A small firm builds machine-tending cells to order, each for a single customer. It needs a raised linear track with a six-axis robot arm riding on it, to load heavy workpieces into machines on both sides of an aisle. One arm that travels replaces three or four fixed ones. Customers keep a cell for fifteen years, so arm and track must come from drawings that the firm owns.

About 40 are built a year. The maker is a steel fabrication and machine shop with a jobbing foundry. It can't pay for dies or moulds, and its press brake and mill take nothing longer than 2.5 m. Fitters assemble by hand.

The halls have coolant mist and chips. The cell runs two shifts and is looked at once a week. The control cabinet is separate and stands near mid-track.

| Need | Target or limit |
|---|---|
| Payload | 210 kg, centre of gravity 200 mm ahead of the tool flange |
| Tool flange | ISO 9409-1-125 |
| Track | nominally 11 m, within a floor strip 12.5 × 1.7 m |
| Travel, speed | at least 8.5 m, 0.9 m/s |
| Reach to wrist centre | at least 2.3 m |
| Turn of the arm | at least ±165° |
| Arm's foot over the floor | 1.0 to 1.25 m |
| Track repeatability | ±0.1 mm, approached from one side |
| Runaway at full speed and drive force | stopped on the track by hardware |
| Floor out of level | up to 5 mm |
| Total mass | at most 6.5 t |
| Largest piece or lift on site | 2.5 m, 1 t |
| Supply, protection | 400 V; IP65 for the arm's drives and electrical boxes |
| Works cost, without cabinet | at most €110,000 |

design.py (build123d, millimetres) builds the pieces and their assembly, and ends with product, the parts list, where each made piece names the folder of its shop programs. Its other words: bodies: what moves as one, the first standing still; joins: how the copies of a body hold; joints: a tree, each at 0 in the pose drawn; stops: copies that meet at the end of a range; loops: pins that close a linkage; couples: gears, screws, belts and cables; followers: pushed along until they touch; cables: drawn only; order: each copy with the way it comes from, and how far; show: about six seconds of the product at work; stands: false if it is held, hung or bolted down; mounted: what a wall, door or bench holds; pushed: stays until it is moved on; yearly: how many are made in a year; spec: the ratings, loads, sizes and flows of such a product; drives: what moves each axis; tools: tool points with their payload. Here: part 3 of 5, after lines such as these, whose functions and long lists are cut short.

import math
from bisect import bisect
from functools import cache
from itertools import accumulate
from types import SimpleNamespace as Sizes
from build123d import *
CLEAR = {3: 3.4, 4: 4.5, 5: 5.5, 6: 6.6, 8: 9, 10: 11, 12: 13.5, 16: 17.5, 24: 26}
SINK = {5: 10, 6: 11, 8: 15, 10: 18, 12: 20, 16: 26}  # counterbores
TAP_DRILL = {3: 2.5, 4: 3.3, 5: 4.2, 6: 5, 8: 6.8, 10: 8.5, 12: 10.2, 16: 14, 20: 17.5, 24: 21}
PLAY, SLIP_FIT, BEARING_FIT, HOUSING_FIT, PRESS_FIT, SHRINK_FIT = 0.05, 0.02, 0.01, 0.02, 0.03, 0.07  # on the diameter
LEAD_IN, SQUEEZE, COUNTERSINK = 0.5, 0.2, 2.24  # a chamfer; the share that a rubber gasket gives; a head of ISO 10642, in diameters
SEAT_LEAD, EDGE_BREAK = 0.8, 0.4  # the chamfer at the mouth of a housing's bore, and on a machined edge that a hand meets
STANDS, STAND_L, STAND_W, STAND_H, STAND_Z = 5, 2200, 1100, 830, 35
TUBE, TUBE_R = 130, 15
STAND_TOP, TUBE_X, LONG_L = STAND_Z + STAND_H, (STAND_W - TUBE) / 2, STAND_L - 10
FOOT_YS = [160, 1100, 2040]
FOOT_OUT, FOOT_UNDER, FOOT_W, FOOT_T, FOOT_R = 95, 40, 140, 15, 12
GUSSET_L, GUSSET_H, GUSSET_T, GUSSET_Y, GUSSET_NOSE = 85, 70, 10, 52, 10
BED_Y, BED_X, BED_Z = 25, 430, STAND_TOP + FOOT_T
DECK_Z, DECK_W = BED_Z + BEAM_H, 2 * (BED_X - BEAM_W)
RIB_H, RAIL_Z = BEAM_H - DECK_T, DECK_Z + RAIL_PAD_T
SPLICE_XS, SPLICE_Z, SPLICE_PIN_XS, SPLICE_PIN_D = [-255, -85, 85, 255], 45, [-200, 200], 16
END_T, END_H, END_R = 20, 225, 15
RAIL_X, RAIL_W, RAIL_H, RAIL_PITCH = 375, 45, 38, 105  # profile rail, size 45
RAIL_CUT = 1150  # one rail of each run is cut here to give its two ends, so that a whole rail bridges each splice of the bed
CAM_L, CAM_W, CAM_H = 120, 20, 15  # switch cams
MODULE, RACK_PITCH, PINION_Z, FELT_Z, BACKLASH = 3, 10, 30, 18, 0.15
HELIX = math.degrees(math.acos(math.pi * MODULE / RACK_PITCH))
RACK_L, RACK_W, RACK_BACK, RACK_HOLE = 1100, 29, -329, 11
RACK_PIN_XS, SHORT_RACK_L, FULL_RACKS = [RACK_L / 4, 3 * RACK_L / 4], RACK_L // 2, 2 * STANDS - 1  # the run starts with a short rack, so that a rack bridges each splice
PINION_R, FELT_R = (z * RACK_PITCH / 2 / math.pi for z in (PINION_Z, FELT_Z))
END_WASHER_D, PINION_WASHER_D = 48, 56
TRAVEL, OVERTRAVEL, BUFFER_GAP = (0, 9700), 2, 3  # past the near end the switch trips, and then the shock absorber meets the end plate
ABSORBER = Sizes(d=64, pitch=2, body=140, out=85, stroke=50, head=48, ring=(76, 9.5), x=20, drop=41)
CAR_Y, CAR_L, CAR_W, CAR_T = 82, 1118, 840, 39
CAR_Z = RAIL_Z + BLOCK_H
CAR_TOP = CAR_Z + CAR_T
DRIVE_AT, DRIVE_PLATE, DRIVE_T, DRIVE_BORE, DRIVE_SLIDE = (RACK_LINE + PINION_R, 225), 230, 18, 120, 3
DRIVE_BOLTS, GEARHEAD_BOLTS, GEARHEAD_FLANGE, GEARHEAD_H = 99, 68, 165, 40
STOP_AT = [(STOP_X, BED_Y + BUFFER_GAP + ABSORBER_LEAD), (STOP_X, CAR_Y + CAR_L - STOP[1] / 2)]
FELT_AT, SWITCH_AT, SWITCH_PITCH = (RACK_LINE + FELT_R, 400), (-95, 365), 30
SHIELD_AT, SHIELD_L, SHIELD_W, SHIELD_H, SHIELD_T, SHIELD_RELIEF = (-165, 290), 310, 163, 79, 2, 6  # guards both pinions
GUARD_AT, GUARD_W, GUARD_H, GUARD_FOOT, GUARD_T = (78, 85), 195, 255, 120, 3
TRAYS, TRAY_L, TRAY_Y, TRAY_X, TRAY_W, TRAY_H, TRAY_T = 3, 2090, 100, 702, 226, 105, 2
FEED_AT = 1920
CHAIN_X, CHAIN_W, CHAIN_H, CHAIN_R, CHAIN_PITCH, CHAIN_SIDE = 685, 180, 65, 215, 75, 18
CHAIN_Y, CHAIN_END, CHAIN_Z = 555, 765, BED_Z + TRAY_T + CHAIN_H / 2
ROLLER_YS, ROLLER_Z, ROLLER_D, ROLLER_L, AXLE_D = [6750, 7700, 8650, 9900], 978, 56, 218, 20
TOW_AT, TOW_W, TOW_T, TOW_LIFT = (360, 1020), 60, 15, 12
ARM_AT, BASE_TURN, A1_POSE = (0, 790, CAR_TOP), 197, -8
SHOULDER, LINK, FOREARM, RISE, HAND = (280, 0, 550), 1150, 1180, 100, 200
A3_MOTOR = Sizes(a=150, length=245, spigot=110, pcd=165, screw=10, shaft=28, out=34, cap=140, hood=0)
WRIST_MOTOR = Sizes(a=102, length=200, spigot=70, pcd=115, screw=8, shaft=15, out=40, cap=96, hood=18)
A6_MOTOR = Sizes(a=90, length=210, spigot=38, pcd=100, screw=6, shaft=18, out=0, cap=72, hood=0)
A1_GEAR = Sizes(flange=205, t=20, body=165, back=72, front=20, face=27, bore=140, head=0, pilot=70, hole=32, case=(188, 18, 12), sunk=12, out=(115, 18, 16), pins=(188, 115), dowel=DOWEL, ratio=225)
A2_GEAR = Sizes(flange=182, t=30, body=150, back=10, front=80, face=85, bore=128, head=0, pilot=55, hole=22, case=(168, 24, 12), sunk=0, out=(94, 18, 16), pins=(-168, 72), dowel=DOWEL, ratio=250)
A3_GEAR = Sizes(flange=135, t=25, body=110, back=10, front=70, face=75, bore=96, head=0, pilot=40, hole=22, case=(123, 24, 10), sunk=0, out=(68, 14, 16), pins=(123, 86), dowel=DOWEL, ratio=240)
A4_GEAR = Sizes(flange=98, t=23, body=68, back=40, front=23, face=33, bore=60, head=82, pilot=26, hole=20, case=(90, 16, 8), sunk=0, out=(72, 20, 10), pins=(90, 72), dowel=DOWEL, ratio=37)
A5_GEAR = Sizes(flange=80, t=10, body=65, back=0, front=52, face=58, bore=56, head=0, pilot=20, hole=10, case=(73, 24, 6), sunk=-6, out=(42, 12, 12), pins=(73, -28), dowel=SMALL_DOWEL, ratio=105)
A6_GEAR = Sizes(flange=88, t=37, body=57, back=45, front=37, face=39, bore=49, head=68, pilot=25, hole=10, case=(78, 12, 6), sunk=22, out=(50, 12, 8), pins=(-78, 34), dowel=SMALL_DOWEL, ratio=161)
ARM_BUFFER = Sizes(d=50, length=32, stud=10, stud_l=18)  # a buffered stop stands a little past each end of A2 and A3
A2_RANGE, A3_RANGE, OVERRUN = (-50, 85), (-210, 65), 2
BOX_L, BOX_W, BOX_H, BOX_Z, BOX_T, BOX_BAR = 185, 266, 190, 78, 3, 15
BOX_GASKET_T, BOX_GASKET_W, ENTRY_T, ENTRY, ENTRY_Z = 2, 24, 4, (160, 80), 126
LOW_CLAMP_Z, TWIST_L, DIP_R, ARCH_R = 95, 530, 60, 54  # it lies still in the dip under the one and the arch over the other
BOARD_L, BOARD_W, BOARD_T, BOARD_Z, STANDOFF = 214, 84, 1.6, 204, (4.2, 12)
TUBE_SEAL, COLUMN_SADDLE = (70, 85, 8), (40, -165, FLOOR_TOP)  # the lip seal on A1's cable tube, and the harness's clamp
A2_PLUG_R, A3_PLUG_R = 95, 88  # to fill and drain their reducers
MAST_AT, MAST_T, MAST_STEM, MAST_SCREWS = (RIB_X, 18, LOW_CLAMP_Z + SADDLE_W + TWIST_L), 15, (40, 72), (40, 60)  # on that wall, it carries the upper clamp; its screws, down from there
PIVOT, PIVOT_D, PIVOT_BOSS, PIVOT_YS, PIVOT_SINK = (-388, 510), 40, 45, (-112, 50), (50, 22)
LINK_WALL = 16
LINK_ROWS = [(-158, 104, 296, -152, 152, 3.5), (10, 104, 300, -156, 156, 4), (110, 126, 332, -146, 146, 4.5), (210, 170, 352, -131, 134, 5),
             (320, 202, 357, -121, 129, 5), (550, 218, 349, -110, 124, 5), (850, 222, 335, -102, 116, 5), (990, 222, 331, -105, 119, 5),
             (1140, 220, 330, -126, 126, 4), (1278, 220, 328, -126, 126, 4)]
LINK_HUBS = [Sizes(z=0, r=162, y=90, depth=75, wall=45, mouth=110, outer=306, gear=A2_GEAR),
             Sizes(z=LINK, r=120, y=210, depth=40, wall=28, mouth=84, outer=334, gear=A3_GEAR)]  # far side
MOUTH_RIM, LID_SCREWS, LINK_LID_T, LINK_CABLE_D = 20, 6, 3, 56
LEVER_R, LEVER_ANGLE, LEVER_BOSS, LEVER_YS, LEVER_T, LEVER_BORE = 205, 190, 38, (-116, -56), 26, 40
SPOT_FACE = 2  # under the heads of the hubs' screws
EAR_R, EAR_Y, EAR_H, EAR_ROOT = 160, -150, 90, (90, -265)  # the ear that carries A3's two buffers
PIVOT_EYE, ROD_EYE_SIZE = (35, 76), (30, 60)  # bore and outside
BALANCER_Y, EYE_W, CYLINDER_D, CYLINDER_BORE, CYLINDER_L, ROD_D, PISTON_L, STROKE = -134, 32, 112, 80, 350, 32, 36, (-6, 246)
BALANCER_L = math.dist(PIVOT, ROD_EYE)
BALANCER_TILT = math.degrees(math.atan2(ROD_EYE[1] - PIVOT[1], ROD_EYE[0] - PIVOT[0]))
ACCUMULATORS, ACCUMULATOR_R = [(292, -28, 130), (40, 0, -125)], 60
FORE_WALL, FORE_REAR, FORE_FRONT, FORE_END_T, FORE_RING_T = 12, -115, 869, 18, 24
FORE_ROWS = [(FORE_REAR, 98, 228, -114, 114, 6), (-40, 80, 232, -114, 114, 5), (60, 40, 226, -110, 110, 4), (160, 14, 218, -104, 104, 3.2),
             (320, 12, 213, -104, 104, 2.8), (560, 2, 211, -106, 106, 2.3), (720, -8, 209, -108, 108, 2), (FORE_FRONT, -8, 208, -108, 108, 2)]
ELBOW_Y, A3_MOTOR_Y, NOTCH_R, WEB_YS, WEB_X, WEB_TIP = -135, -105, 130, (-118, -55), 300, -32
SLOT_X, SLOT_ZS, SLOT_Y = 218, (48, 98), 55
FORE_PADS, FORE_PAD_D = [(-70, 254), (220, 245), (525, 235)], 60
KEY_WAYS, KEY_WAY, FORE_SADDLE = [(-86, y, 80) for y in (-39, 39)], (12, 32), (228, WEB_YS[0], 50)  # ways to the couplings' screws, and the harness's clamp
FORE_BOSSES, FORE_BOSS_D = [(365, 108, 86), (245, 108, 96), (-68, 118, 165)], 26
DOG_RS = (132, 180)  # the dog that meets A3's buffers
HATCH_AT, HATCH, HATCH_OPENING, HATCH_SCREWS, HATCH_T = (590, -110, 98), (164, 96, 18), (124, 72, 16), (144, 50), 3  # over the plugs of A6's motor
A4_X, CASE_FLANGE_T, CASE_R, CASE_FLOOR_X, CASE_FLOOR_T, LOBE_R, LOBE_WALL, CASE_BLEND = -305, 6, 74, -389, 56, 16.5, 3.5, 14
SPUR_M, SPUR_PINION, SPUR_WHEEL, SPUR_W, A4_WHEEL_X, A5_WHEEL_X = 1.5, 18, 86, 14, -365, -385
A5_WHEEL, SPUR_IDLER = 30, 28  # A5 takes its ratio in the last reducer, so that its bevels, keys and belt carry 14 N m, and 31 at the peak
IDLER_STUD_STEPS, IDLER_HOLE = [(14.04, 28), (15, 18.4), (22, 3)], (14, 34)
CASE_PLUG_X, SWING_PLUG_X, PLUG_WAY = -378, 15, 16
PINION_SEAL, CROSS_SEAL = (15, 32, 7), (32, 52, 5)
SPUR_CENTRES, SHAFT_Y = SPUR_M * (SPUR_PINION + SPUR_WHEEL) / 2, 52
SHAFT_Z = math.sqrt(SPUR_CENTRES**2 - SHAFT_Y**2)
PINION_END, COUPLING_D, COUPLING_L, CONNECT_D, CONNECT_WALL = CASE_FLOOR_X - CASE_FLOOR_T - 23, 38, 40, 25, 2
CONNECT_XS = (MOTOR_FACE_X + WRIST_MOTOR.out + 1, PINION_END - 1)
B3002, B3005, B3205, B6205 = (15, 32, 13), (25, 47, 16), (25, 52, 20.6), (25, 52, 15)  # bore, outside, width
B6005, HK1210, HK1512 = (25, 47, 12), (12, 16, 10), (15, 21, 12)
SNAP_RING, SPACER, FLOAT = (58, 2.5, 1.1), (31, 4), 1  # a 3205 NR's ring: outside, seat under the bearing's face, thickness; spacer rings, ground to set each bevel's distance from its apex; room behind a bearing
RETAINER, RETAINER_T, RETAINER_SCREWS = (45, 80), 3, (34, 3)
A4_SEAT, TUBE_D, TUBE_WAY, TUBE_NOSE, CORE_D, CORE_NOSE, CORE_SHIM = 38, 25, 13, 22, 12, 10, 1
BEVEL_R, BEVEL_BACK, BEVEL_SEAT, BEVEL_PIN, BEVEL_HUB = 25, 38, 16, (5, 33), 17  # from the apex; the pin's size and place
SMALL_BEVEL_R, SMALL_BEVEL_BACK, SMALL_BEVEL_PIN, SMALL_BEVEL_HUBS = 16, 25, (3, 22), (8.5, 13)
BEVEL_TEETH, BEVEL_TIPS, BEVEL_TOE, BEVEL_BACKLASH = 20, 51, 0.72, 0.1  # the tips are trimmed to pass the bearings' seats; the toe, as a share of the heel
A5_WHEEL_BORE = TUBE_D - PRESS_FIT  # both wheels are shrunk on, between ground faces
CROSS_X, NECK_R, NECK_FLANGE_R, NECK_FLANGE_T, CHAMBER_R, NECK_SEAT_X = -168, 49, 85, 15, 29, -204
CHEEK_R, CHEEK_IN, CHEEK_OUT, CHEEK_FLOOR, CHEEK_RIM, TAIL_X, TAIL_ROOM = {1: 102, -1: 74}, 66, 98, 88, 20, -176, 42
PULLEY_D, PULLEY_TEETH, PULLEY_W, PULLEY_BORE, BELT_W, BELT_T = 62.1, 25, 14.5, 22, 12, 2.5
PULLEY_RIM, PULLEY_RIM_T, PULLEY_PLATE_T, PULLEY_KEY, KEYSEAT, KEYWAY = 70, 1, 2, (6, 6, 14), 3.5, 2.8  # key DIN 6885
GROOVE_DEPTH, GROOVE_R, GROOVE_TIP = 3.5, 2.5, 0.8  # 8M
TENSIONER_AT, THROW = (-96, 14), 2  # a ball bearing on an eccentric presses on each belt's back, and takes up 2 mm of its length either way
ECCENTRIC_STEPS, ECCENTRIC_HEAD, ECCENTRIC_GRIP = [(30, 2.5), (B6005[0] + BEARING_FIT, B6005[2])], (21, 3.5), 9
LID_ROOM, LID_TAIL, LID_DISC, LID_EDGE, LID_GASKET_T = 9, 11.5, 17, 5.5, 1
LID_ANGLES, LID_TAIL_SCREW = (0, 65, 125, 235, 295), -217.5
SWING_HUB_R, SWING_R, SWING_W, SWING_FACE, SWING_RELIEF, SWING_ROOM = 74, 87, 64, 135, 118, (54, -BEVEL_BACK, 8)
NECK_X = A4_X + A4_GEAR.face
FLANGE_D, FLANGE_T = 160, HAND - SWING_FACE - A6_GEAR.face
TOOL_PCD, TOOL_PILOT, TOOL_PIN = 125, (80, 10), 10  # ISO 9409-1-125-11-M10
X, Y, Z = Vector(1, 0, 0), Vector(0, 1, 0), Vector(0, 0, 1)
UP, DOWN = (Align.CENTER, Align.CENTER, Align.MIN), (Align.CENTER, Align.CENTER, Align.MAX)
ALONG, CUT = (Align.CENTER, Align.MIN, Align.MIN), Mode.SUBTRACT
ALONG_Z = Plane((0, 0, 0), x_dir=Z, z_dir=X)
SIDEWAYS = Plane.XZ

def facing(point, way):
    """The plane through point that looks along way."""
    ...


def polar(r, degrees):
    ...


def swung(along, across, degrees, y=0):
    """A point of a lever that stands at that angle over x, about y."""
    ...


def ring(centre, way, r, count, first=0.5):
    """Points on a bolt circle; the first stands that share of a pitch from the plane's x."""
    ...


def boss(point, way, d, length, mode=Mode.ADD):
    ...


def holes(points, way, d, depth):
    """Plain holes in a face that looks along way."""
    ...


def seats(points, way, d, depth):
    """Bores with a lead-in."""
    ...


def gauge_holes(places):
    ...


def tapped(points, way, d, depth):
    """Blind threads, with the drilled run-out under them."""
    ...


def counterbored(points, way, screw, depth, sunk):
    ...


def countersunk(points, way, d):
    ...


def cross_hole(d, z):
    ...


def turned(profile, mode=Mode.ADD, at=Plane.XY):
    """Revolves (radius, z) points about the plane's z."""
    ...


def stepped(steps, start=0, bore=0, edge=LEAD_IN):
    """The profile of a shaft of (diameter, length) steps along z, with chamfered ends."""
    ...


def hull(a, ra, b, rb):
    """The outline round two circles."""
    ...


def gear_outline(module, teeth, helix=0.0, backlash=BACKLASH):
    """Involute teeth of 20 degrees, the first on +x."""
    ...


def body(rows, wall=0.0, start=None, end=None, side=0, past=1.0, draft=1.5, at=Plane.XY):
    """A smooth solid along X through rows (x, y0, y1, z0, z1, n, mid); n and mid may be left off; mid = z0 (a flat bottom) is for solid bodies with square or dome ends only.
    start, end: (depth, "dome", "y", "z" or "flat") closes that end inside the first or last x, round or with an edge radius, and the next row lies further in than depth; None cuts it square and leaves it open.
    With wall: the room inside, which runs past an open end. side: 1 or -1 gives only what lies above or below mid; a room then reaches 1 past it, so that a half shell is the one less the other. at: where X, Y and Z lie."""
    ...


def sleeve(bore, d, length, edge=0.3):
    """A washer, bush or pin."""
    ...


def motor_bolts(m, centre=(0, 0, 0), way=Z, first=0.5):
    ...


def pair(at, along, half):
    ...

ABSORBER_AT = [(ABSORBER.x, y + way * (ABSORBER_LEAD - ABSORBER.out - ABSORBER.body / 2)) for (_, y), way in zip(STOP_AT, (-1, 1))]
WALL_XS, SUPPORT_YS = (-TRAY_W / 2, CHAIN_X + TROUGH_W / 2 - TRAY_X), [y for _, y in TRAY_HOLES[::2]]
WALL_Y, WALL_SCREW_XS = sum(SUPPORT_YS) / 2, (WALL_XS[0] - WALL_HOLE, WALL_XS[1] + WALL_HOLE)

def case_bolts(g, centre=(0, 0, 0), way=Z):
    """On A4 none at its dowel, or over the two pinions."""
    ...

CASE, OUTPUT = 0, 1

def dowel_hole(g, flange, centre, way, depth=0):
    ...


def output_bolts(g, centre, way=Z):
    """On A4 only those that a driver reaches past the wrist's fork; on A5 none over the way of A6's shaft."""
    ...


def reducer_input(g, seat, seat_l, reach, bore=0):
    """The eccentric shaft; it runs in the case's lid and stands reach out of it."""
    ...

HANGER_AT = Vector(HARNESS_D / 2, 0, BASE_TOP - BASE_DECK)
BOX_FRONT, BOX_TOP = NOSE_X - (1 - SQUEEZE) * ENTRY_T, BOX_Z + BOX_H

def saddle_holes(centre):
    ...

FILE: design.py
# ---------------------------------------------------------------- balancer
def make_balancer_cylinder():
    """Along x from its pivot, with both gas accumulators and the gauge's cover."""
    piston = BALANCER_L - 385
    with BuildPart() as cylinder:
        turned([(0, 50), (CYLINDER_D / 2 - 10, 50), (CYLINDER_D / 2, 62), (CYLINDER_D / 2, CYLINDER_L + 22), (36, CYLINDER_L + 34), (0, CYLINDER_L + 34)], at=facing((0, 0, 0), X))
        boss((0, -EYE_W / 2, 0), Y, PIVOT_EYE[1], EYE_W)
        Box(55, EYE_W, 60, align=(Align.MIN, Align.CENTER, Align.CENTER))
        for x in (120, 170, 235):  # straps round the pipes
            with Locations(Location((x, 5, 36), (0, 28, 0))):
                Box(20, CYLINDER_D + 6, 170)
        with Locations((175, 5, 92)):
            Cylinder(32, 150, rotation=(0, 90, 0))
        with BuildSketch(Plane.XY.offset(48)):
            with Locations((40, 22)):
                RectangleRounded(128, 128, 8)
        extrude(amount=88)
        for x, y, z in ACCUMULATORS:
            with Locations((x, y, z)):
                Sphere(ACCUMULATOR_R)
            boss((x, y / 2, 0), Z * math.copysign(1, z), 36, abs(z))
        x, y, z = ACCUMULATORS[0]
        with Locations(Location((x, y, z), (0, -62, 0))):
            Cylinder(11, ACCUMULATOR_R + 16, align=UP)  # filling valve
        holes([(0, EYE_W / 2, 0)], Y, PIVOT_EYE[0], EYE_W)
        boss((piston + STROKE[0], 0, 0), X, CYLINDER_BORE, PISTON_L + STROKE[1] - STROKE[0], CUT)
        boss((piston, 0, 0), X, ROD_D + PLAY, CYLINDER_L, CUT)
    return cylinder.part

def make_balancer_rod():
    piston = BALANCER_L - 385
    with BuildPart() as rod:
        boss((piston, 0, 0), X, CYLINDER_BORE - PLAY, PISTON_L)
        boss((piston, 0, 0), X, ROD_D - 0.01, 370)
        boss((BALANCER_L, -EYE_W / 2, 0), Y, ROD_EYE_SIZE[1], EYE_W)
        holes([(BALANCER_L, EYE_W / 2, 0)], Y, ROD_EYE_SIZE[0], EYE_W)
    return rod.part


# Both pins stand along -y of the arm, from the end whose screw draws their shoulder onto the boss; each eye lies right beside its boss.
PIVOT_SEAT = PIVOT_YS[1] - PIVOT_SINK[1] - PIVOT_YS[0] - 1
PIVOT_STEPS = [(PIVOT_D - 0.03, PIVOT_SEAT), (50, PIVOT_YS[0] - BALANCER_Y - EYE_W / 2 - 0.2), (PIVOT_EYE[0] - PLAY, EYE_W + 0.4)]
ROD_PIN_STEPS = [(LEVER_BORE + PLAY, LEVER_YS[1] - LEVER_YS[0] - 1), (50, LEVER_YS[0] - BALANCER_Y - EYE_W / 2 - 0.2), (ROD_EYE_SIZE[0] - PLAY, EYE_W + 0.4)]


def length_of(steps):
    return sum(length for _, length in steps)


def balancer_pin(steps):
    with BuildPart() as pin:
        turned(stepped(steps, edge=1))
        tapped([(0, 0, 0)], -Z, 12, 24)
        tapped([(0, 0, length_of(steps))], Z, 12, 24)
    return pin.part


def make_pivot_pin():
    return balancer_pin(PIVOT_STEPS)


def make_rod_pin():
    return balancer_pin(ROD_PIN_STEPS)


def make_end_washer():
    return sleeve(CLEAR[12], END_WASHER_D, 5, LEAD_IN)


def make_pinion_washer():
    return sleeve(CLEAR[12], PINION_WASHER_D, 5, LEAD_IN)


# ---------------------------------------------------------------- link arm
LEVER_AT = Vector(polar(LEVER_R, LEVER_ANGLE)[0], LEVER_YS[1], polar(LEVER_R, LEVER_ANGLE)[1])
LINK_ENDS = dict(start=(150, "dome"), end=(126, "y"), at=ALONG_Z)
A3_BUFFERS = [((EAR_R, EAR_Y, LINK + side * EAR_H / 2), Z * side) for side in (1, -1)]
EAR_TIP = Vector(EAR_R + ARM_BUFFER.d / 2, EAR_Y + ARM_BUFFER.d / 2, LINK)
LINK_GAUGES = [((LINK_HUBS[0].r, -110, 0), X), ((-LINK_HUBS[1].r, -216, LINK), -X)]


def lid_holes(hub):
    return ring((0, -hub.outer, hub.z), -Y, hub.mouth + MOUTH_RIM / 2, LID_SCREWS)


@cache
def link_outside():
    with BuildPart() as link:
        add(body([(*row, 0) for row in LINK_ROWS], **LINK_ENDS))
        for hub in LINK_HUBS:
            turned([(0, 0), (hub.r, 0), (hub.r, hub.depth), (hub.r - 30, hub.depth + 40), (0, hub.depth + 40)], at=facing((0, -hub.y, hub.z), -Y))
            boss((0, -hub.outer, hub.z), Y, 2 * (hub.mouth + MOUTH_RIM), hub.outer - hub.y - hub.wall)
        extrude(Plane.XZ.offset(-LEVER_YS[0]) * hull(polar(110, LEVER_ANGLE), LEVER_BOSS, polar(LEVER_R, LEVER_ANGLE), LEVER_BOSS), LEVER_T, dir=Y)
        boss(LEVER_AT, -Y, 2 * LEVER_BOSS, LEVER_YS[1] - LEVER_YS[0])
        inner, knee = A3_GEAR.flange + 3, -LINK_HUBS[1].y - 4
        with BuildSketch(Plane.XY.offset(LINK)):
            Polygon(EAR_ROOT, (inner + 12, EAR_ROOT[1]), (EAR_TIP.X, knee - 16), (EAR_TIP.X, EAR_TIP.Y), (inner, EAR_TIP.Y), (inner, knee), (EAR_ROOT[0], knee), align=None)
        extrude(amount=EAR_H / 2, both=True)
    return link.part


@cache
def link_room():
    with BuildPart() as room:
        add(body([(40, 130, 306, -140, 140, 4), *LINK_ROWS[2:-2], (LINK - 30, 226, 330, -116, 116, 4.2)], LINK_WALL, at=ALONG_Z))
        for hub in LINK_HUBS:
            boss((0, LINK_WALL + 6 - hub.outer, hub.z), -Y, 2 * (hub.mouth + MOUTH_RIM + LINK_WALL), 60, CUT)  # rim behind the lid
            boss((0, -hub.y - hub.wall - SPOT_FACE, hub.z), -Y, 2 * hub.mouth, hub.outer - hub.y, Mode.ADD)
    return room.part


def make_link_arm():
    with BuildPart() as link:
        add(link_outside())
        add(link_room(), mode=CUT)
        for hub in LINK_HUBS:
            seats([(0, -hub.y, hub.z)], Y, 2 * hub.gear.pilot, hub.wall + SPOT_FACE)
            dowel_hole(hub.gear, OUTPUT, (0, -hub.y, hub.z), Y)
            holes(output_bolts(hub.gear, (0, -hub.y - hub.wall, hub.z), Y), Y, SINK[hub.gear.out[2]], SPOT_FACE)
            holes(output_bolts(hub.gear, (0, -hub.y, hub.z), Y), Y, CLEAR[hub.gear.out[2]], hub.wall)
            holes([(0, -hub.outer, hub.z)], Y, 2 * (hub.mouth + MOUTH_RIM) + 2, 60)
            tapped(lid_holes(hub), -Y, 6, 13)
        holes([LEVER_AT], Y, LEVER_BORE, LEVER_YS[1] - LEVER_YS[0])
        for p, way in A3_BUFFERS:
            tapped([p], way, ARM_BUFFER.stud, ARM_BUFFER.stud_l + 3)
        gauge_holes(LINK_GAUGES)
    return link.part


def link_lid(hub):
    with BuildPart() as lid:
        Cylinder(hub.mouth + MOUTH_RIM - 1, LINK_LID_T, align=UP)
        holes(ring((0, 0, LINK_LID_T), Z, hub.mouth + MOUTH_RIM / 2, LID_SCREWS), Z, CLEAR[6], LINK_LID_T)
        holes([(0, 0, LINK_LID_T)], Z, LINK_CABLE_D, LINK_LID_T)
    return lid.part


def make_shoulder_lid():
    return link_lid(LINK_HUBS[0])


def make_elbow_lid():
    return link_lid(LINK_HUBS[1])


def make_grommet(d=LINK_CABLE_D, t=LINK_LID_T, wall=4):
    r = d / 2
    with BuildPart() as grommet:
        turned([(r - wall, -3), (r + 2, -3), (r + 2, 0), (r, 0), (r, t), (r + wall, t), (r + wall, t + 3), (r - wall, t + 3)])
    return grommet.part


# ---------------------------------------------------------------- forearm
SHAFT_AT = [(side * SHAFT_Y, SHAFT_Z) for side in (1, -1)]  # A4 on the left, A5 on the right
ELBOW_HOLES = case_bolts(A3_GEAR, (0, ELBOW_Y, 0), -Y)
A3_MOTOR_HOLES, A3_PLUGS = motor_bolts(A3_MOTOR, (0, A3_MOTOR_Y, 0), Y), ring((0, A3_MOTOR_Y, 0), Y, A3_PLUG_R, 2, 0)
WRIST_MOTOR_AT = [(FORE_REAR, y, RISE + z) for y, z in SHAFT_AT]
WRIST_MOTOR_HOLES = [p for at in WRIST_MOTOR_AT for p in motor_bolts(WRIST_MOTOR, at, -X)]
FORE_RING_HOLES = case_bolts(A4_GEAR, (FORE_FRONT, 0, RISE), X)
FORE_GAUGES = [((-A3_GEAR.flange, (ELBOW_Y + A3_MOTOR_Y) / 2, 0), -X), ((FORE_FRONT - FORE_RING_T / 2, FORE_ROWS[-1][3], RISE), -Y)]
PLUG_WAYS = [((FOREARM + CASE_PLUG_X, 0, RISE + side * 110), Z * side) for side in (1, -1)]
HATCH_HOLES = [(i * HATCH_SCREWS[0] / 2, k * HATCH_SCREWS[1] / 2) for i in (-1, 1) for k in (-1, 1)]
HATCH_TAPS = [facing(HATCH_AT, -Y).from_local_coords(p) for p in HATCH_HOLES]
DOG = [swung(r, side * (EAR_H / 2 + ARM_BUFFER.length), limit + side * OVERRUN) for side, limit in ((1, A3_RANGE[1]), (-1, A3_RANGE[0])) for r in DOG_RS[::side]]


def clover(r, lobe, blend=0):
    """The outline of the gear case: round its wheels, and round both pinions."""
    with BuildSketch(mode=Mode.PRIVATE) as outline:
        Circle(r)
        with Locations(*SHAFT_AT):
            Circle(lobe)
        if blend:
            fillet(outline.vertices().filter_by(lambda v: v.Y > 1 and abs(math.hypot(v.X, v.Y) - r) < 0.01), blend)
    return outline.sketch


def web(wall=0):
    """From the elbow's flange to the arm."""
    return hull((10, 12), A3_GEAR.flange - 14 - wall, (WEB_X, 95), 42 - wall)


@cache
def forearm_outside():
    with BuildPart() as arm:
        add(body(FORE_ROWS, at=SIDEWAYS))
        boss((0, ELBOW_Y, 0), Y, 2 * A3_GEAR.flange, A3_MOTOR_Y - ELBOW_Y)
        extrude(Plane.XZ.offset(-WEB_YS[1]) * web(), WEB_YS[1] - WEB_YS[0], dir=-Y)
        extrude(Plane.XZ.offset(-WEB_YS[1]) * hull((-40, 130), 62, (WEB_X - 120, 130), 50), WEB_YS[1] - WEB_YS[0] - 1, dir=-Y)
        for x, z in FORE_PADS:
            with BuildSketch(Plane.XY.offset(z)):
                with Locations((x, -15)):
                    SlotOverall(FORE_PAD_D + 20, FORE_PAD_D, rotation=90)
            extrude(amount=-60)
        for p in FORE_BOSSES:
            boss(p, -Y, FORE_BOSS_D, 14)
        with BuildSketch(facing(HATCH_AT, -Y)):
            RectangleRounded(*HATCH)
        extrude(amount=-30)
        with BuildSketch(Plane.XZ.offset(ARM_BUFFER.d / 2 - EAR_Y)):
            Polygon(*[(p.X, p.Z) for p in DOG], align=None)
        extrude(amount=85, dir=Y)
    return arm.part


@cache
def forearm_room():
    with BuildPart() as room:
        add(body(FORE_ROWS, FORE_WALL, at=SIDEWAYS))
        boss((650, 0, RISE), X, 200, 200)
        with Locations((FORE_REAR + FORE_END_T, 0, 0)):
            Box(FORE_FRONT - FORE_RING_T - FORE_REAR - FORE_END_T, 400, 600, align=(Align.MIN, Align.CENTER, Align.CENTER), mode=Mode.INTERSECT)
        with BuildSketch(Plane.XZ.offset(-A3_MOTOR_Y)):  # A3's motor
            Circle(NOTCH_R)
            with Locations((FORE_REAR + FORE_END_T, 70)):
                Rectangle(100, 100, align=(Align.MAX, Align.MIN), mode=CUT)
        extrude(amount=-260)
        x, z = polar(NOTCH_R, WEB_TIP)
        boss((x, A3_MOTOR_Y, z), Y, 2 * FORE_WALL, 60)  # blunts the web's tip
        extrude(Plane.XZ.offset(-A3_MOTOR_Y) * web(FORE_WALL), WEB_YS[1] - FORE_WALL - A3_MOTOR_Y, dir=Y)
        with BuildSketch(Plane.XZ.offset(-SLOT_Y)) as slot:  # the cables' way in
            Polygon((60, SLOT_ZS[0]), (SLOT_X, SLOT_ZS[0]), (SLOT_X - 26, SLOT_ZS[1]), (60, SLOT_ZS[1]), align=None)
            fillet(slot.vertices(), 8)
        extrude(amount=-100)
        with BuildSketch(facing(HATCH_AT, -Y)):
            RectangleRounded(*HATCH_OPENING)
        extrude(amount=-40)
    return room.part


def make_forearm():
    with BuildPart() as arm:
        add(forearm_outside())
        add(forearm_room(), mode=CUT)
        seats([(0, ELBOW_Y, 0)], -Y, 2 * A3_GEAR.body, A3_GEAR.back + 0.5)
        dowel_hole(A3_GEAR, CASE, (0, ELBOW_Y, 0), -Y)
        dowel_hole(A4_GEAR, CASE, (FORE_FRONT, 0, RISE), X)
        holes([(0, ELBOW_Y, 0)], -Y, A3_MOTOR.spigot, A3_MOTOR_Y - ELBOW_Y)
        holes(ELBOW_HOLES, -Y, 10, A3_MOTOR_Y - ELBOW_Y)
        holes(A3_MOTOR_HOLES + A3_PLUGS, Y, 10, A3_MOTOR_Y - ELBOW_Y)
        holes(saddle_holes(FORE_SADDLE), -Y, 6, A3_MOTOR_Y - WEB_YS[0] + 2)
        holes(KEY_WAYS, -Z, *KEY_WAY)
        holes(WRIST_MOTOR_AT, -X, WRIST_MOTOR.spigot, FORE_END_T)
        holes(WRIST_MOTOR_HOLES, -X, 8, FORE_END_T + 3)
        extrude(Plane((FORE_FRONT, 0, RISE), x_dir=Y, z_dir=X) * clover(CASE_R + PLAY, LOBE_R + LOBE_WALL + 1, CASE_BLEND), -FORE_RING_T, mode=CUT)
        holes(FORE_RING_HOLES, X, 8, FORE_RING_T)
        tapped([(x, -15, z) for x, z in FORE_PADS], Z, 10, 14)
        tapped(FORE_BOSSES, Y, 6, 9)
        tapped(HATCH_TAPS, -Y, 6, 11)
        for p, way in PLUG_WAYS:
            holes([p], way, PLUG_WAY, FORE_WALL)
        gauge_holes(FORE_GAUGES)
    return arm.part


def make_hatch():
    with BuildPart() as hatch:
        with BuildSketch():
            RectangleRounded(*HATCH)
            with Locations(*HATCH_HOLES):
                Circle(CLEAR[6] / 2, mode=CUT)
        extrude(amount=HATCH_T)
    return hatch.part


# ---------------------------------------------------------------- wrist gearing, built along z, which is the forearm's x
CASE_DEPTH = A4_X - CASE_FLOOR_X
CASE_H = CASE_DEPTH + CASE_FLOOR_T
A6_MOTOR_HOLES = motor_bolts(A6_MOTOR, (0, 0, -CASE_H), Z, 0)
CASE_PLUGS = [((0, side * CASE_R, CASE_PLUG_X - A4_X), Y * side) for side in (1, -1)]
IDLER_AT = tuple(v * (A5_WHEEL + SPUR_IDLER) / (SPUR_PINION + SPUR_WHEEL) for v in SHAFT_AT[1])
REAR_SEAT, CASE_LEAD = B3002[2] + FLOAT + PINION_SEAL[2], 2


def make_gear_case():
    """z = 0 is the face that the A4 reducer lies on."""
    with BuildPart() as case:
        Cylinder(A4_GEAR.flange + 2, CASE_FLANGE_T, align=DOWN)
        extrude(clover(CASE_R, LOBE_R + LOBE_WALL, CASE_BLEND), -CASE_H)
        chamfer(case.edges().group_by(Axis.Z)[0], CASE_LEAD)
        extrude(clover(A4_GEAR.body, LOBE_R), -CASE_DEPTH, mode=CUT)
        seats([(0, 0, 0)], Z, 2 * A4_GEAR.body, CASE_DEPTH)
        seats([(0, 0, -CASE_DEPTH)], Z, B3005[1] - HOUSING_FIT, B3005[2])
        seats([(0, 0, -CASE_H)], -Z, A6_MOTOR.spigot, CASE_FLOOR_T)
        holes([(*p, -CASE_DEPTH) for p in SHAFT_AT], Z, B3002[1], B3002[2])  # each pinion has a bearing on both sides of the floor
        seats([(*p, -CASE_H) for p in SHAFT_AT], -Z, B3002[1], REAR_SEAT)
        holes([(*p, -CASE_DEPTH) for p in SHAFT_AT], Z, 26, CASE_FLOOR_T)
        holes([(*IDLER_AT, -CASE_DEPTH)], Z, *IDLER_HOLE)
        holes(case_bolts(A4_GEAR), Z, CLEAR[8], CASE_FLANGE_T)
        dowel_hole(A4_GEAR, CASE, (0, 0, 0), Z, CASE_FLANGE_T)
        tapped(A6_MOTOR_HOLES, -Z, 6, 16)
        for p, way in CASE_PLUGS:
            holes([p], way, 10, 8)
    return case.part


def pinion_steps(wheel_x):
    return [(B3002[0] + BEARING_FIT, CASE_FLOOR_X - PINION_END), (19, wheel_x - 1 - CASE_FLOOR_X), (SPUR_M * (SPUR_PINION + 2), SPUR_W + 2)]


def wrist_pinion(wheel_x):
    steps = pinion_steps(wheel_x)
    with BuildPart() as pinion:
        turned([*stepped(steps[:2])[:-3], (steps[1][0] / 2, length_of(steps[:2])), (0, length_of(steps[:2]))])
        extrude(Plane.XY.offset(length_of(steps[:2])) * gear_outline(SPUR_M, SPUR_PINION, backlash=0.1), steps[2][1])
    return pinion.part


def make_a4_pinion():
    return wrist_pinion(A4_WHEEL_X)


def make_a5_pinion():
    return wrist_pinion(A5_WHEEL_X)


def wrist_wheel(teeth, bore):
    with BuildPart() as wheel:
        extrude(gear_outline(SPUR_M, teeth, backlash=0.1), SPUR_W)
        holes([(0, 0, SPUR_W)], Z, bore, SPUR_W)
    return wheel.part


def make_a4_wheel():
    return wrist_wheel(SPUR_WHEEL, A4_SEAT)


def make_a5_wheel():
    return wrist_wheel(A5_WHEEL, A5_WHEEL_BORE)


def make_idler_wheel():
    return wrist_wheel(SPUR_IDLER, HK1512[1])


def make_idler_stud():
    with BuildPart() as stud:
        turned(stepped(IDLER_STUD_STEPS))
    return stud.part


def needle_bearing(size):
    return sleeve(size[0] + PRESS_FIT, size[1] + HOUSING_FIT, size[2])


def make_connecting_shaft():
    with BuildPart() as shaft:
        Cylinder(CONNECT_D / 2, CONNECT_XS[1] - CONNECT_XS[0], align=UP)
        Hole(CONNECT_D / 2 - CONNECT_WALL)
    return shaft.part


def make_coupling():
    """Disc coupling with slit clamp hubs, which takes up the forearm's growth; the small bore lies toward -z."""
    with BuildPart() as coupling:
        Cylinder(COUPLING_D / 2, COUPLING_L)
        holes([(0, 0, COUPLING_L / 2)], Z, WRIST_MOTOR.shaft, COUPLING_L)
        holes([(0, 0, COUPLING_L / 2)], Z, CONNECT_D, COUPLING_L / 2 - 1)
        Box(COUPLING_D, 1.5, COUPLING_L, align=(Align.MIN, Align.CENTER, Align.CENTER), mode=CUT)
    return coupling.part


# Along a cross shaft, from the apex: bevel, collar, floating bearing, spacer, located bearing, spacer, pulley.
PULLEY_Y, CROSS_FACE = CHEEK_FLOOR + 1, CHEEK_FLOOR - RETAINER_T
CROSS_SEAT = CROSS_FACE - B3205[2]
CROSS_COLLAR = CROSS_SEAT - SPACER[1] - B6205[2]
CROSS_START, TUBE_START, TUBE_END = 20, CASE_FLOOR_X - B3005[2], CROSS_X - SMALL_BEVEL_BACK - 0.5
CROSS_END, PULLEY_FACE = PULLEY_Y + PULLEY_KEY[2], PULLEY_Y + PULLEY_W  # the shaft ends inside the pulley, so that the plate clamps it
CROSS_STEPS = [(BEVEL_SEAT + PRESS_FIT, BEVEL_BACK - CROSS_START), (CROSS_SEAL[0], CROSS_COLLAR - BEVEL_BACK), (TUBE_D + BEARING_FIT, PULLEY_Y - CROSS_COLLAR), (PULLEY_BORE - SLIP_FIT, PULLEY_KEY[2])]
TUBE_COLLAR = A5_WHEEL_X + SPUR_W
TUBE_STEPS = [(TUBE_D + BEARING_FIT, TUBE_COLLAR - TUBE_START), (TUBE_D + 4, 4), (TUBE_D + BEARING_FIT, CROSS_X - BEVEL_BACK - TUBE_COLLAR - 4), (TUBE_NOSE + BEARING_FIT, TUBE_END - CROSS_X + BEVEL_BACK)]
CORE_START = CASE_FLOOR_X - CASE_FLOOR_T - 27 + CORE_SHIM  # on a shim at the bottom of the motor's hollow shaft
CORE_STEPS = [(CORE_D, CROSS_X - SMALL_BEVEL_BACK - CORE_START), (CORE_NOSE + PRESS_FIT, 13)]
TUBE_PIN_Z, CORE_PIN_Z = CROSS_X - BEVEL_PIN[1] - TUBE_START, CROSS_X - SMALL_BEVEL_PIN[1] - CORE_START
KEYSEAT_X = PULLEY_BORE / 2 - KEYSEAT


def make_a5_tube():
    with BuildPart() as tube:
        turned(stepped(TUBE_STEPS, bore=TUBE_WAY))
        holes([(0, 0, length_of(TUBE_STEPS))], Z, *HK1210[1:])
        cross_hole(BEVEL_PIN[0], TUBE_PIN_Z)
    return tube.part


def make_a6_shaft():
    with BuildPart() as shaft:
        turned(stepped(CORE_STEPS))
        cross_hole(SMALL_BEVEL_PIN[0], CORE_PIN_Z)
    return shaft.part


def pulley_seat(end, way, run_out=True):
    """An open keyseat, and the thread for the pulley's plate."""
    with BuildSketch(Plane((KEYSEAT_X, 0, end), x_dir=Z, z_dir=X), mode=Mode.PRIVATE) as seat:
        SlotCenterToCenter(2 * PULLEY_KEY[2], PULLEY_KEY[0]) if run_out else Rectangle(2 * PULLEY_KEY[2], PULLEY_KEY[0])
    extrude(seat.sketch, PULLEY_KEY[1], mode=CUT)
    tapped([(0, 0, end)], way, 6, 16)


def make_cross_shaft():
    with BuildPart() as shaft:
        turned(stepped(CROSS_STEPS, start=CROSS_START))
        cross_hole(*BEVEL_PIN)
        pulley_seat(CROSS_END, Z)
    return shaft.part


def make_a5_input():
    with BuildPart() as shaft:
        add(reducer_input(A5_GEAR, *CROSS_STEPS[-1], CROSS_END - CHEEK_FLOOR))
        pulley_seat(CHEEK_FLOOR - CROSS_END, -Z, run_out=False)
    return shaft.part


def make_a6_input():
    with BuildPart() as shaft:
        add(reducer_input(A6_GEAR, *CROSS_STEPS[0], SWING_FACE - A6_GEAR.back - CROSS_START))
        cross_hole(BEVEL_PIN[0], BEVEL_PIN[1] - SWING_FACE)
    return shaft.part


def mitre_gap(r):
    """A tooth gap as it is seen from the apex, on the plane z = r; the flanks are involutes on the back cone."""
    module, cone = 2 * r / BEVEL_TEETH, r * math.sqrt(2)
    involute = lambda q: math.tan(a := math.acos(min(cone * math.cos(math.radians(20)) / q, 1))) - a
    side = []
    for q in (cone + k * module for k in (-1.25, -0.85, -0.4, 0, 0.5, 1.1)):
        half = (math.pi * module / 2 + BEVEL_BACKLASH) / 2 / cone - involute(cone) + involute(q)
        side.append(polar(r * q / (2 * cone - q), math.degrees(half * math.sqrt(2))))
    return [(x, -y) for x, y in side] + side[::-1]


def bevel_gear(first, r=BEVEL_R, bore=BEVEL_SEAT, hub=BEVEL_HUB, back=BEVEL_BACK, pin=BEVEL_PIN, bore_from=0):
    """A mitre gear with its apex at the origin; its first gap lies that share of a pitch from the cross pin."""
    addendum, toe, dish = math.sqrt(2) * r / BEVEL_TEETH, BEVEL_TOE * r, 0.12 * r
    tip, rise = min(r + addendum, BEVEL_TIPS / 2), (r - addendum) / (r + addendum)
    heel = [(tip, tip * rise), *[(tip, 2 * r - tip)] * (tip < r + addendum)]
    with BuildPart(mode=Mode.PRIVATE) as gap:
        for share in (0.5, 1.25):
            with BuildSketch(Plane.XY.offset(share * r)):
                Polygon(*[(share * x, share * y) for x, y in mitre_gap(r)], align=None)
        loft(ruled=True)
    with BuildPart() as gear:
        turned([(0, toe + dish), (toe - dish, toe + dish), (BEVEL_TOE * (r + addendum), BEVEL_TOE * (r - addendum)), *heel, (r - 3, r + 3), (hub, r + 3), (hub, back), (0, back)])
        with PolarLocations(0, BEVEL_TEETH, 360 * first / BEVEL_TEETH):
            add(gap.part, mode=CUT)
        holes([(0, 0, back)], Z, bore, back - bore_from)
        cross_hole(*pin)
    return gear.part


def make_pulley():
    """Its grooves flare, and their tips are round."""
    root = PULLEY_D / 2 - GROOVE_DEPTH + GROOVE_R
    groove = hull((root, 0), GROOVE_R, (root + 3, 0), GROOVE_R + 0.5)
    with BuildPart() as pulley:
        Cylinder(PULLEY_RIM / 2, PULLEY_RIM_T, align=UP)
        with BuildSketch() as teeth:
            Circle(PULLEY_D / 2)
            with PolarLocations(0, PULLEY_TEETH):
                add(groove, mode=CUT)
            fillet(teeth.vertices().filter_by(lambda v: math.hypot(v.X, v.Y) > PULLEY_D / 2 - 0.01), GROOVE_TIP)
        extrude(amount=PULLEY_W)
        holes([(0, 0, PULLEY_W)], Z, PULLEY_BORE, PULLEY_W)
        Box(PULLEY_BORE / 2 + KEYWAY, PULLEY_KEY[0], PULLEY_W, align=(Align.MIN, Align.CENTER, Align.MIN), mode=CUT)
    return pulley.part


def make_pulley_key():
    with BuildPart() as key:
        Box(*PULLEY_KEY, align=(Align.MIN, Align.CENTER, Align.MAX))
    return key.part


def make_pulley_plate():
    """Holds the pulley on, and is the belt's outer guide."""
    with BuildPart() as plate:
        Cylinder(PULLEY_RIM / 2, PULLEY_PLATE_T, align=UP)
        Hole(CLEAR[6] / 2)
    return plate.part


def retainer_holes(centre=(0, 0, RETAINER_T), way=Z):
    return ring(centre, way, *RETAINER_SCREWS, 0)


def make_bearing_retainer():
    with BuildPart() as retainer:
        Cylinder(RETAINER[1] / 2, RETAINER_T, align=UP)
        Hole(RETAINER[0] / 2)
        holes(retainer_holes(), Z, CLEAR[4], RETAINER_T)
        countersunk(retainer_holes(), Z, 4 * COUNTERSINK)
    return retainer.part


def belt_line(out):
    """The outline that lies so far outside the pulleys: round both, and under the tensioner."""
    r, dip, roller = PULLEY_D / 2 + out, B6005[1] / 2 + BELT_T - out, Vector(TENSIONER_AT)
    front, rear = Vector(0, 0), Vector(CROSS_X, 0)
    a, b = ((roller - c).normalized().rotate(Axis.Z, side * math.degrees(math.acos((r + dip) / (roller - c).length))) for c, side in ((front, -1), (rear, 1)))
    with BuildSketch(mode=Mode.PRIVATE) as outline:
        with BuildLine():
            Line(rear - Y * r, front - Y * r)
            ThreePointArc(front - Y * r, front + X * r, front + a * r)
            Line(front + a * r, roller - a * dip)
            ThreePointArc(roller - a * dip, roller - Y * dip, roller - b * dip)
            Line(roller - b * dip, rear + b * r)
            ThreePointArc(rear + b * r, rear - X * r, rear - Y * r)
        make_face()
    return outline.sketch


def make_belt():
    with BuildPart() as belt:
        extrude(belt_line(BELT_T), BELT_W, dir=Z)
        extrude(belt_line(0.02), BELT_W, dir=Z, mode=CUT)
    return belt.part


ECCENTRIC_H = length_of(ECCENTRIC_STEPS) + ECCENTRIC_HEAD[1]


def make_eccentric():
    """It is turned by its hexagon until the belt has 550 N in each span, and then clamped by its screw."""
    with BuildPart() as eccentric:
        turned(stepped(ECCENTRIC_STEPS, edge=0.3))
        with BuildSketch():
            RegularPolygon(ECCENTRIC_HEAD[0] / 2, 6, major_radius=False)
        extrude(amount=ECCENTRIC_H)
        counterbored([(THROW, 0, ECCENTRIC_H)], Z, 8, ECCENTRIC_H, ECCENTRIC_H - ECCENTRIC_GRIP)
    return eccentric.part


# ---------------------------------------------------------------- wrist housings, about the wrist's centre
NECK_HOLES = output_bolts(A4_GEAR, (NECK_X + NECK_FLANGE_T, 0, 0), X)
A5_LEDGE = CHEEK_FLOOR - A5_GEAR.t
A5_CASE_HOLES = case_bolts(A5_GEAR, (0, A5_LEDGE, 0), Y)
A5_SEAT_Y = CHEEK_FLOOR - A5_GEAR.face
A6_CASE_HOLES = case_bolts(A6_GEAR, (SWING_FACE, 0, 0), X)
CHAMBER_Y, CROSS_AXES = BEVEL_BACK, [(CROSS_X, 1), (CROSS_X, -1), (0, -1)]  # each cross shaft's x, and its cheek
SEAT_BORE = B3205[1] + SLIP_FIT
NECK_PLUGS, SWING_PLUGS = ([((x, 0, side * r), Z * side) for side in (1, -1)] for x, r in ((CROSS_X, NECK_R - 1), (SWING_PLUG_X, SWING_R)))
TENSIONER_HOLES = {side: (TENSIONER_AT[0] + THROW, side * CHEEK_FLOOR, -side * TENSIONER_AT[1]) for side in (1, -1)}
WRIST_GAUGES = [((NECK_X + NECK_FLANGE_T / 2, -NECK_FLANGE_R, 0), -Y), ((0, -CHEEK_IN - 10, -CHEEK_R[-1]), -Z)]
SWING_GAUGES, FLANGE_GAUGES = [((0, 7 - SWING_W, -SWING_HUB_R), -Z), ((SWING_FACE - 8, SWING_R, 0), Y)], [((FLANGE_D / 2, 0, 11), X)]


def keyhole(r, tail_x, tail_r):
    with BuildSketch(mode=Mode.PRIVATE) as outline:
        Circle(r)
        with Locations((tail_x / 2, 0)):
            SlotCenterToCenter(-tail_x, 2 * tail_r)
        fillet(outline.vertices().filter_by(lambda v: abs(math.hypot(v.X, v.Y) - r) < 0.01 and abs(abs(v.Y) - tail_r) < 0.01), 12)
    return outline.sketch


def cheek_holes(side):
    return [polar(CHEEK_R[side] - CHEEK_RIM / 2, a) for a in LID_ANGLES] + [(LID_TAIL_SCREW, 0)]


@cache
def wrist_outside():
    with BuildPart() as wrist:
        for side in (1, -1):
            extrude(Plane.XZ.offset(-side * CHEEK_IN) * keyhole(CHEEK_R[side], TAIL_X, NECK_R), CHEEK_OUT - CHEEK_IN, dir=Y * side)
        boss((CROSS_X - 2, -CHEEK_IN, 0), Y, 2 * NECK_R - 2, 2 * CHEEK_IN)
        add(body([(NECK_X + 5, -48, 48, -47, 47, 2), (NECK_X + 35, -52, 52, -47, 47, 2.3), (CROSS_X - 35, -70, 70, -47, 47, 3), (CROSS_X - 8, -80, 80, -47, 47, 3.5)]))
        boss((NECK_X, 0, 0), X, 2 * NECK_FLANGE_R, NECK_FLANGE_T)
    return wrist.part


@cache
def wrist_room():
    with BuildPart() as room:
        boss((CROSS_X, -CHAMBER_Y, 0), Y, 2 * CHAMBER_R, 2 * CHAMBER_Y)
        boss((NECK_SEAT_X, 0, 0), X, 2 * CHAMBER_R - 2, CROSS_X - NECK_SEAT_X)
    return room.part

def make_wrist_body():
    with BuildPart() as wrist:
        add(wrist_outside())
        add(wrist_room(), mode=CUT)
        seats([(NECK_X, 0, 0)], -X, SEAT_BORE, NECK_SEAT_X - NECK_X)
        dowel_hole(A4_GEAR, OUTPUT, (NECK_X, 0, 0), -X, NECK_FLANGE_T)
        for p, way in NECK_PLUGS:
            holes([p], way, 10, NECK_R - CHAMBER_R + 1)
        gauge_holes(WRIST_GAUGES)
        holes(NECK_HOLES, X, CLEAR[A4_GEAR.out[2]], NECK_FLANGE_T)
        for side in (1, -1):
            extrude(Plane.XZ.offset(-side * CHEEK_FLOOR) * keyhole(CHEEK_R[side] - CHEEK_RIM, CROSS_X, TAIL_ROOM), CHEEK_OUT - CHEEK_FLOOR, dir=Y * side, mode=CUT)
            tapped([(x, side * CHEEK_OUT, z) for x, z in cheek_holes(side)], Y * side, 5, 11)
            tapped([TENSIONER_HOLES[side]], Y * side, 8, 13)
        for x, side in CROSS_AXES:
            for d, depth in ((SEAT_BORE, CHEEK_FLOOR - CHAMBER_Y), (SNAP_RING[0] + 1, RETAINER_T + SNAP_RING[1]), (RETAINER[1] + 1, RETAINER_T)):
                holes([(x, side * CHEEK_FLOOR, 0)], Y * side, d, depth)
            seats([(x, side * (CROSS_FACE - SNAP_RING[1]), 0)], Y * side, SEAT_BORE, SEAT_LEAD)
            tapped(retainer_holes((x, side * CROSS_FACE, 0), Y * side), Y * side, 4, 10)
        holes([(0, CHEEK_FLOOR, 0)], Y, 2 * A5_GEAR.flange + 1, A5_GEAR.t)
        seats([(0, A5_LEDGE, 0)], Y, 2 * A5_GEAR.body, A5_LEDGE - CHEEK_IN)
        dowel_hole(A5_GEAR, CASE, (0, A5_LEDGE, 0), Y, A5_LEDGE - CHEEK_IN)
        holes(A5_CASE_HOLES, Y, 6, A5_LEDGE - CHEEK_IN)
    return wrist.part


LID_PLUG, LID_SUNK_TO, LID_GRIP = (-22, 22), 4, (36, 12, 3)


def lid_grips(side):
    """Two pockets to lift the cover by."""
    with BuildSketch(Plane.XY.offset(LID_DISC), mode=Mode.PRIVATE) as grips:
        with Locations(*pair((-8, 0), Y, CHEEK_R[side] - 18)):
            SlotOverall(*LID_GRIP[:2])
    return grips.sketch


def wrist_cover(side):
    r = CHEEK_R[side]
    with BuildPart() as cover:
        extrude(keyhole(r, TAIL_X, NECK_R), LID_TAIL)
        turned([(0, LID_TAIL), (r, LID_TAIL), (r - LID_EDGE, LID_DISC), (0, LID_DISC)])
        extrude(keyhole(r - CHEEK_RIM, CROSS_X, TAIL_ROOM), LID_ROOM, mode=CUT)
        counterbored([(*p, LID_DISC) for p in cheek_holes(side)], Z, 5, LID_DISC, LID_DISC - LID_SUNK_TO)
        holes([(*LID_PLUG, LID_DISC)], Z, 20, 2)
        extrude(lid_grips(side), -LID_GRIP[2], mode=CUT)
    return cover.part


def cover_gasket(side):
    r = CHEEK_R[side]
    with BuildPart() as gasket:
        extrude(keyhole(r, TAIL_X, NECK_R), LID_GASKET_T)
        extrude(keyhole(r - CHEEK_RIM, CROSS_X, TAIL_ROOM), LID_GASKET_T, mode=CUT)
        holes([(*p, LID_GASKET_T) for p in cheek_holes(side)], Z, CLEAR[5], LID_GASKET_T)
    return gasket.part


def make_a5_gasket():
    return cover_gasket(1)


def make_a6_gasket():
    return cover_gasket(-1)


def make_a5_cover():
    return wrist_cover(1)


def make_a6_cover():
    return wrist_cover(-1)


@cache
def swing_outside():
    with BuildPart() as swing:
        boss((0, 0, 0), X, 2 * SWING_R, SWING_FACE)
        with Locations(Rot(90, 0, 0)):
            Cylinder(SWING_HUB_R, 2 * SWING_W)
        for side in (1, -1):
            boss((0, side * SWING_W, 0), Y * side, 2 * SWING_RELIEF, 40, CUT)
    return swing.part


@cache
def swing_room():
    r, far, near = SWING_ROOM
    with BuildPart() as room:
        boss((0, far, 0), Y, 2 * r, near - far)
        turned([(0, 0), (28, 0), (28, 74), (50, 84), (50, SWING_FACE), (0, SWING_FACE)], at=facing((0, 0, 0), X))
        boss((0, A5_SEAT_Y + 3, 0), Y, 2 * A5_GEAR.body + 5, SWING_W)
    return room.part


SWING_GEAR_HOLES, SWING_MOUTH = output_bolts(A5_GEAR, (0, A5_SEAT_Y, 0), Y), (58, 2)


def make_swing_housing():
    with BuildPart() as swing:
        add(swing_outside())
        add(swing_room(), mode=CUT)
        holes([(0, SWING_W, 0)], Y, 2 * A5_GEAR.bore + 8, SWING_W - A5_SEAT_Y)
        seats([(0, A5_SEAT_Y, 0)], Y, 2 * A5_GEAR.pilot, A5_SEAT_Y)
        dowel_hole(A5_GEAR, OUTPUT, (0, A5_SEAT_Y, 0), Y)
        holes(SWING_GEAR_HOLES, Y, A5_GEAR.out[2], A5_SEAT_Y - SWING_ROOM[2])
        holes([(0, -SWING_W, 0)], -Y, *SWING_MOUTH)
        seats([(0, SWING_MOUTH[1] - SWING_W, 0)], -Y, SEAT_BORE, SWING_W + SWING_ROOM[1])
        seats([(SWING_FACE, 0, 0)], X, 2 * A6_GEAR.body, A6_GEAR.back + 3)
        dowel_hole(A6_GEAR, CASE, (SWING_FACE, 0, 0), X)
        for p, way in SWING_PLUGS:
            holes([p], way, 10, 14)
            holes([p], way, TAP_DRILL[10], 40)
        gauge_holes(SWING_GAUGES)
        tapped(A6_CASE_HOLES, X, 6, 17)
    return swing.part


TOOL_HOLES = ring((0, 0, FLANGE_T), Z, TOOL_PCD / 2, 12, 0)
FLANGE_BOLTS = output_bolts(A6_GEAR, (0, 0, FLANGE_T))
FLANGE_GRIP = 12
FLANGE_MOUTHS = [(TOOL_PILOT[0] / 2, FLANGE_T), (A6_GEAR.pilot, FLANGE_T - TOOL_PILOT[1])]
FLANGE_BORE = [p for k, (r, z) in enumerate(FLANGE_MOUTHS) for p in ((FLANGE_MOUTHS[k - 1][0], z), (r + EDGE_BREAK, z), (r, z - EDGE_BREAK))][1:]  # from the tool's side


def make_tool_flange():
    r = FLANGE_D / 2
    with BuildPart() as flange:
        turned([(A6_GEAR.pilot, LEAD_IN), (A6_GEAR.pilot + LEAD_IN, 0), (r - 1, 0), (r, 1), (r, FLANGE_T - 1), (r - 1, FLANGE_T), *FLANGE_BORE])
        counterbored(FLANGE_BOLTS, Z, 8, FLANGE_T, FLANGE_T - FLANGE_GRIP)
        holes(TOOL_HOLES[1:], Z, 10, FLANGE_T)
        holes(TOOL_HOLES[:1], Z, TOOL_PIN, FLANGE_T)
        dowel_hole(A6_GEAR, OUTPUT, (0, 0, 0), -Z)
        gauge_holes(FLANGE_GAUGES)
    return flange.part


# ---------------------------------------------------------------- where every copy stands
def at(point, way=Z):
    return facing(point, way).location


def on(frames, points, way=Z, lift=0.0):
    """Places at points of each frame, looking along way and lifted that far."""
    return [frame * at(Vector(p) + way * lift, way) for frame in (frames if isinstance(frames, list) else [frames]) for p in points]


def each(frames, *places):
    return [frame * place for frame in frames for place in places]


def flanks(frames):
    return each(frames, Rot(Z=0), Rot(Z=180))


def meshing(centre, r, lift):
    """A wheel that stands lift over the rack's foot, turned so that a tooth lies in a gap."""
    along = (centre[1] - BED_Y - lift * math.tan(math.radians(HELIX))) % RACK_PITCH
    return Pos(*centre) * Rot(Z=math.degrees(along / r))


LENGTHWISE, UPRIGHT, OVER = Rot(Z=90), Rot(X=90), Rot(X=180)
MIDDLE = STAND_L / 2
STAND_AT = [Pos(0, MIDDLE + k * STAND_L) for k in range(STANDS)]
SECTION_AT = [Pos(0, BED_Y) * stand for stand in STAND_AT]
TUBE_ZS = (STAND_Z + TUBE / 2, STAND_TOP - TUBE / 2)
FEET = each(flanks(STAND_AT), *[Pos(STAND_W / 2, y - MIDDLE) for y in FOOT_YS])
BRACKETS = each(flanks(STAND_AT), *[Pos(BED_X, y - MIDDLE, STAND_TOP) for y in FOOT_YS])
GUSSETS = [Pos(0, y + GUSSET_T / 2, FOOT_T) * UPRIGHT for y in (-GUSSET_Y, GUSSET_Y)]
PADS = each(flanks(SECTION_AT), Pos(BED_X, 0, DECK_Z) * LENGTHWISE)
BED_END = BED_Y + STANDS * STAND_L
RUNS = each(flanks([Pos(0, (BED_Y + BED_END) / 2)]), Pos(RAIL_X, (BED_Y - BED_END) / 2, RAIL_Z))
RAILS = {"Rail": each(RUNS, *[Pos(0, k * STAND_L - RAIL_CUT) for k in range(1, STANDS)]), "Short rail": RUNS, "End rail": each(RUNS, Pos(0, STANDS * STAND_L - RAIL_CUT))}
SHORT_RACK, *RACKS = [Pos(RACK_BACK, BED_Y + SHORT_RACK_L + k * RACK_L, RAIL_Z) * Rot(Z=-90) for k in range(FULL_RACKS + 1)]
SPLICES, SPLICE_PINS = ([(x, BED_Y + k * STAND_L, BED_Z + SPLICE_Z) for k in range(1, STANDS) for x in xs] for xs in (SPLICE_XS, SPLICE_PIN_XS))
END_PLATES = [Plane((0, BED_Y - END_T, BED_Z), -X, Y).location, Plane((0, BED_END + END_T, BED_Z), X, -Y).location]
TRAY_AT = [Pos(TRAY_X, TRAY_Y + k * TRAY_L, BED_Z) for k in range(TRAYS)]
FEED = TRAY_AT[-1] * Pos(0, FEED_AT, TRAY_T)
GUIDE_WALLS = each(TRAY_AT[1:], Pos(WALL_XS[0], WALL_Y) * Rot(Z=180), Pos(WALL_XS[1], WALL_Y, TRAY_T))  # over the first tray the upper run is short, and stays aloft
ROLLER_AT = [Pos(STAND_W / 2, y, ROLLER_Z) * ALONG_Z.location for y in ROLLER_YS]
# The switch's three tracks: overtravel at the near end, slow-down before both ends (the near cam is home as well), overtravel at the far end.
CAMS = [(SWITCH_PITCH, TRAVEL[0] - OVERTRAVEL - CAM_L / 2), (0, TRAVEL[0] + CAM_L), (0, TRAVEL[1] - CAM_L), (-SWITCH_PITCH, TRAVEL[1] + OVERTRAVEL + CAM_L / 2)]
ABSORBER_BLOCKS, ABSORBERS = [Pos(*p, CAR_Z) * OVER for p in ABSORBER_AT], [at((*p, CAR_Z - ABSORBER.drop), way) for p, way in zip(ABSORBER_AT, (-Y, Y))]
CHAIN = Pos(CHAIN_X, CHAIN_Y, CHAIN_Z + CHAIN_R)

CARRIAGE, DRIVE = Pos(0, CAR_Y, CAR_Z), Pos(*DRIVE_AT, CAR_TOP + DRIVE_T)
PINION, FELT = meshing(DRIVE_AT, PINION_R, 1), meshing(FELT_AT, FELT_R, 3) * Pos(Z=RAIL_Z + 3)
TRACK_MOTOR_AT = DRIVE * Pos(Z=GEARHEAD_H) * OVER
STOPS, GUARD, TOW = [Pos(*p, CAR_Z) * OVER for p in STOP_AT], Pos(*GUARD_AT, CAR_TOP), Pos(*TOW_AT, CAR_TOP)

BASE = Location(ARM_AT, (0, 0, BASE_TURN))
COLUMN = BASE * Rot(Z=A1_POSE)
LINK_ARM = COLUMN * Pos(SHOULDER)
ELBOW = LINK_ARM * Pos(Z=LINK)
WRIST = ELBOW * Pos(FOREARM, 0, RISE)
BALANCER = COLUMN * Pos(PIVOT[0], BALANCER_Y, PIVOT[1]) * Rot(Y=-BALANCER_TILT)
PIVOT_PIN, ROD_PIN = COLUMN * at((PIVOT[0], PIVOT_YS[0] + PIVOT_SEAT, PIVOT[1]), -Y), LINK_ARM * at(LEVER_AT - Y, -Y)
PIN_ENDS = [PIVOT_PIN * at((0, 0, -1), -Z), PIVOT_PIN * Pos(Z=length_of(PIVOT_STEPS)), ROD_PIN * Pos(Z=length_of(ROD_PIN_STEPS)), ROD_PIN * at((0, 0, -1), -Z)]
LIDS = [LINK_ARM * at((0, -hub.outer, hub.z), -Y) for hub in LINK_HUBS]
BOARD = BASE * at((BOX_FRONT - STANDOFF[1], 0, BOARD_Z), -X) * Rot(Z=180)
BOX_JOINT = BOX_W / 2 + (1 - SQUEEZE) * BOX_GASKET_T
SADDLES, SHIELD = [COLUMN * Pos(COLUMN_SADDLE), ELBOW * at(FORE_SADDLE, -Y)], Pos(*SHIELD_AT, CAR_Z) * OVER
HANGER, MAST = BASE * Pos(HANGER_AT) * OVER, COLUMN * at(MAST_AT, -X)
SADDLES += [BASE * at((HANGER_AT.X, 0, LOW_CLAMP_Z), -X), MAST * Pos(Z=MAST_T)]
GEARS = {"A1": A1_GEAR, "A2": A2_GEAR, "A3": A3_GEAR, "A4": A4_GEAR, "A5": A5_GEAR, "A6": A6_GEAR}
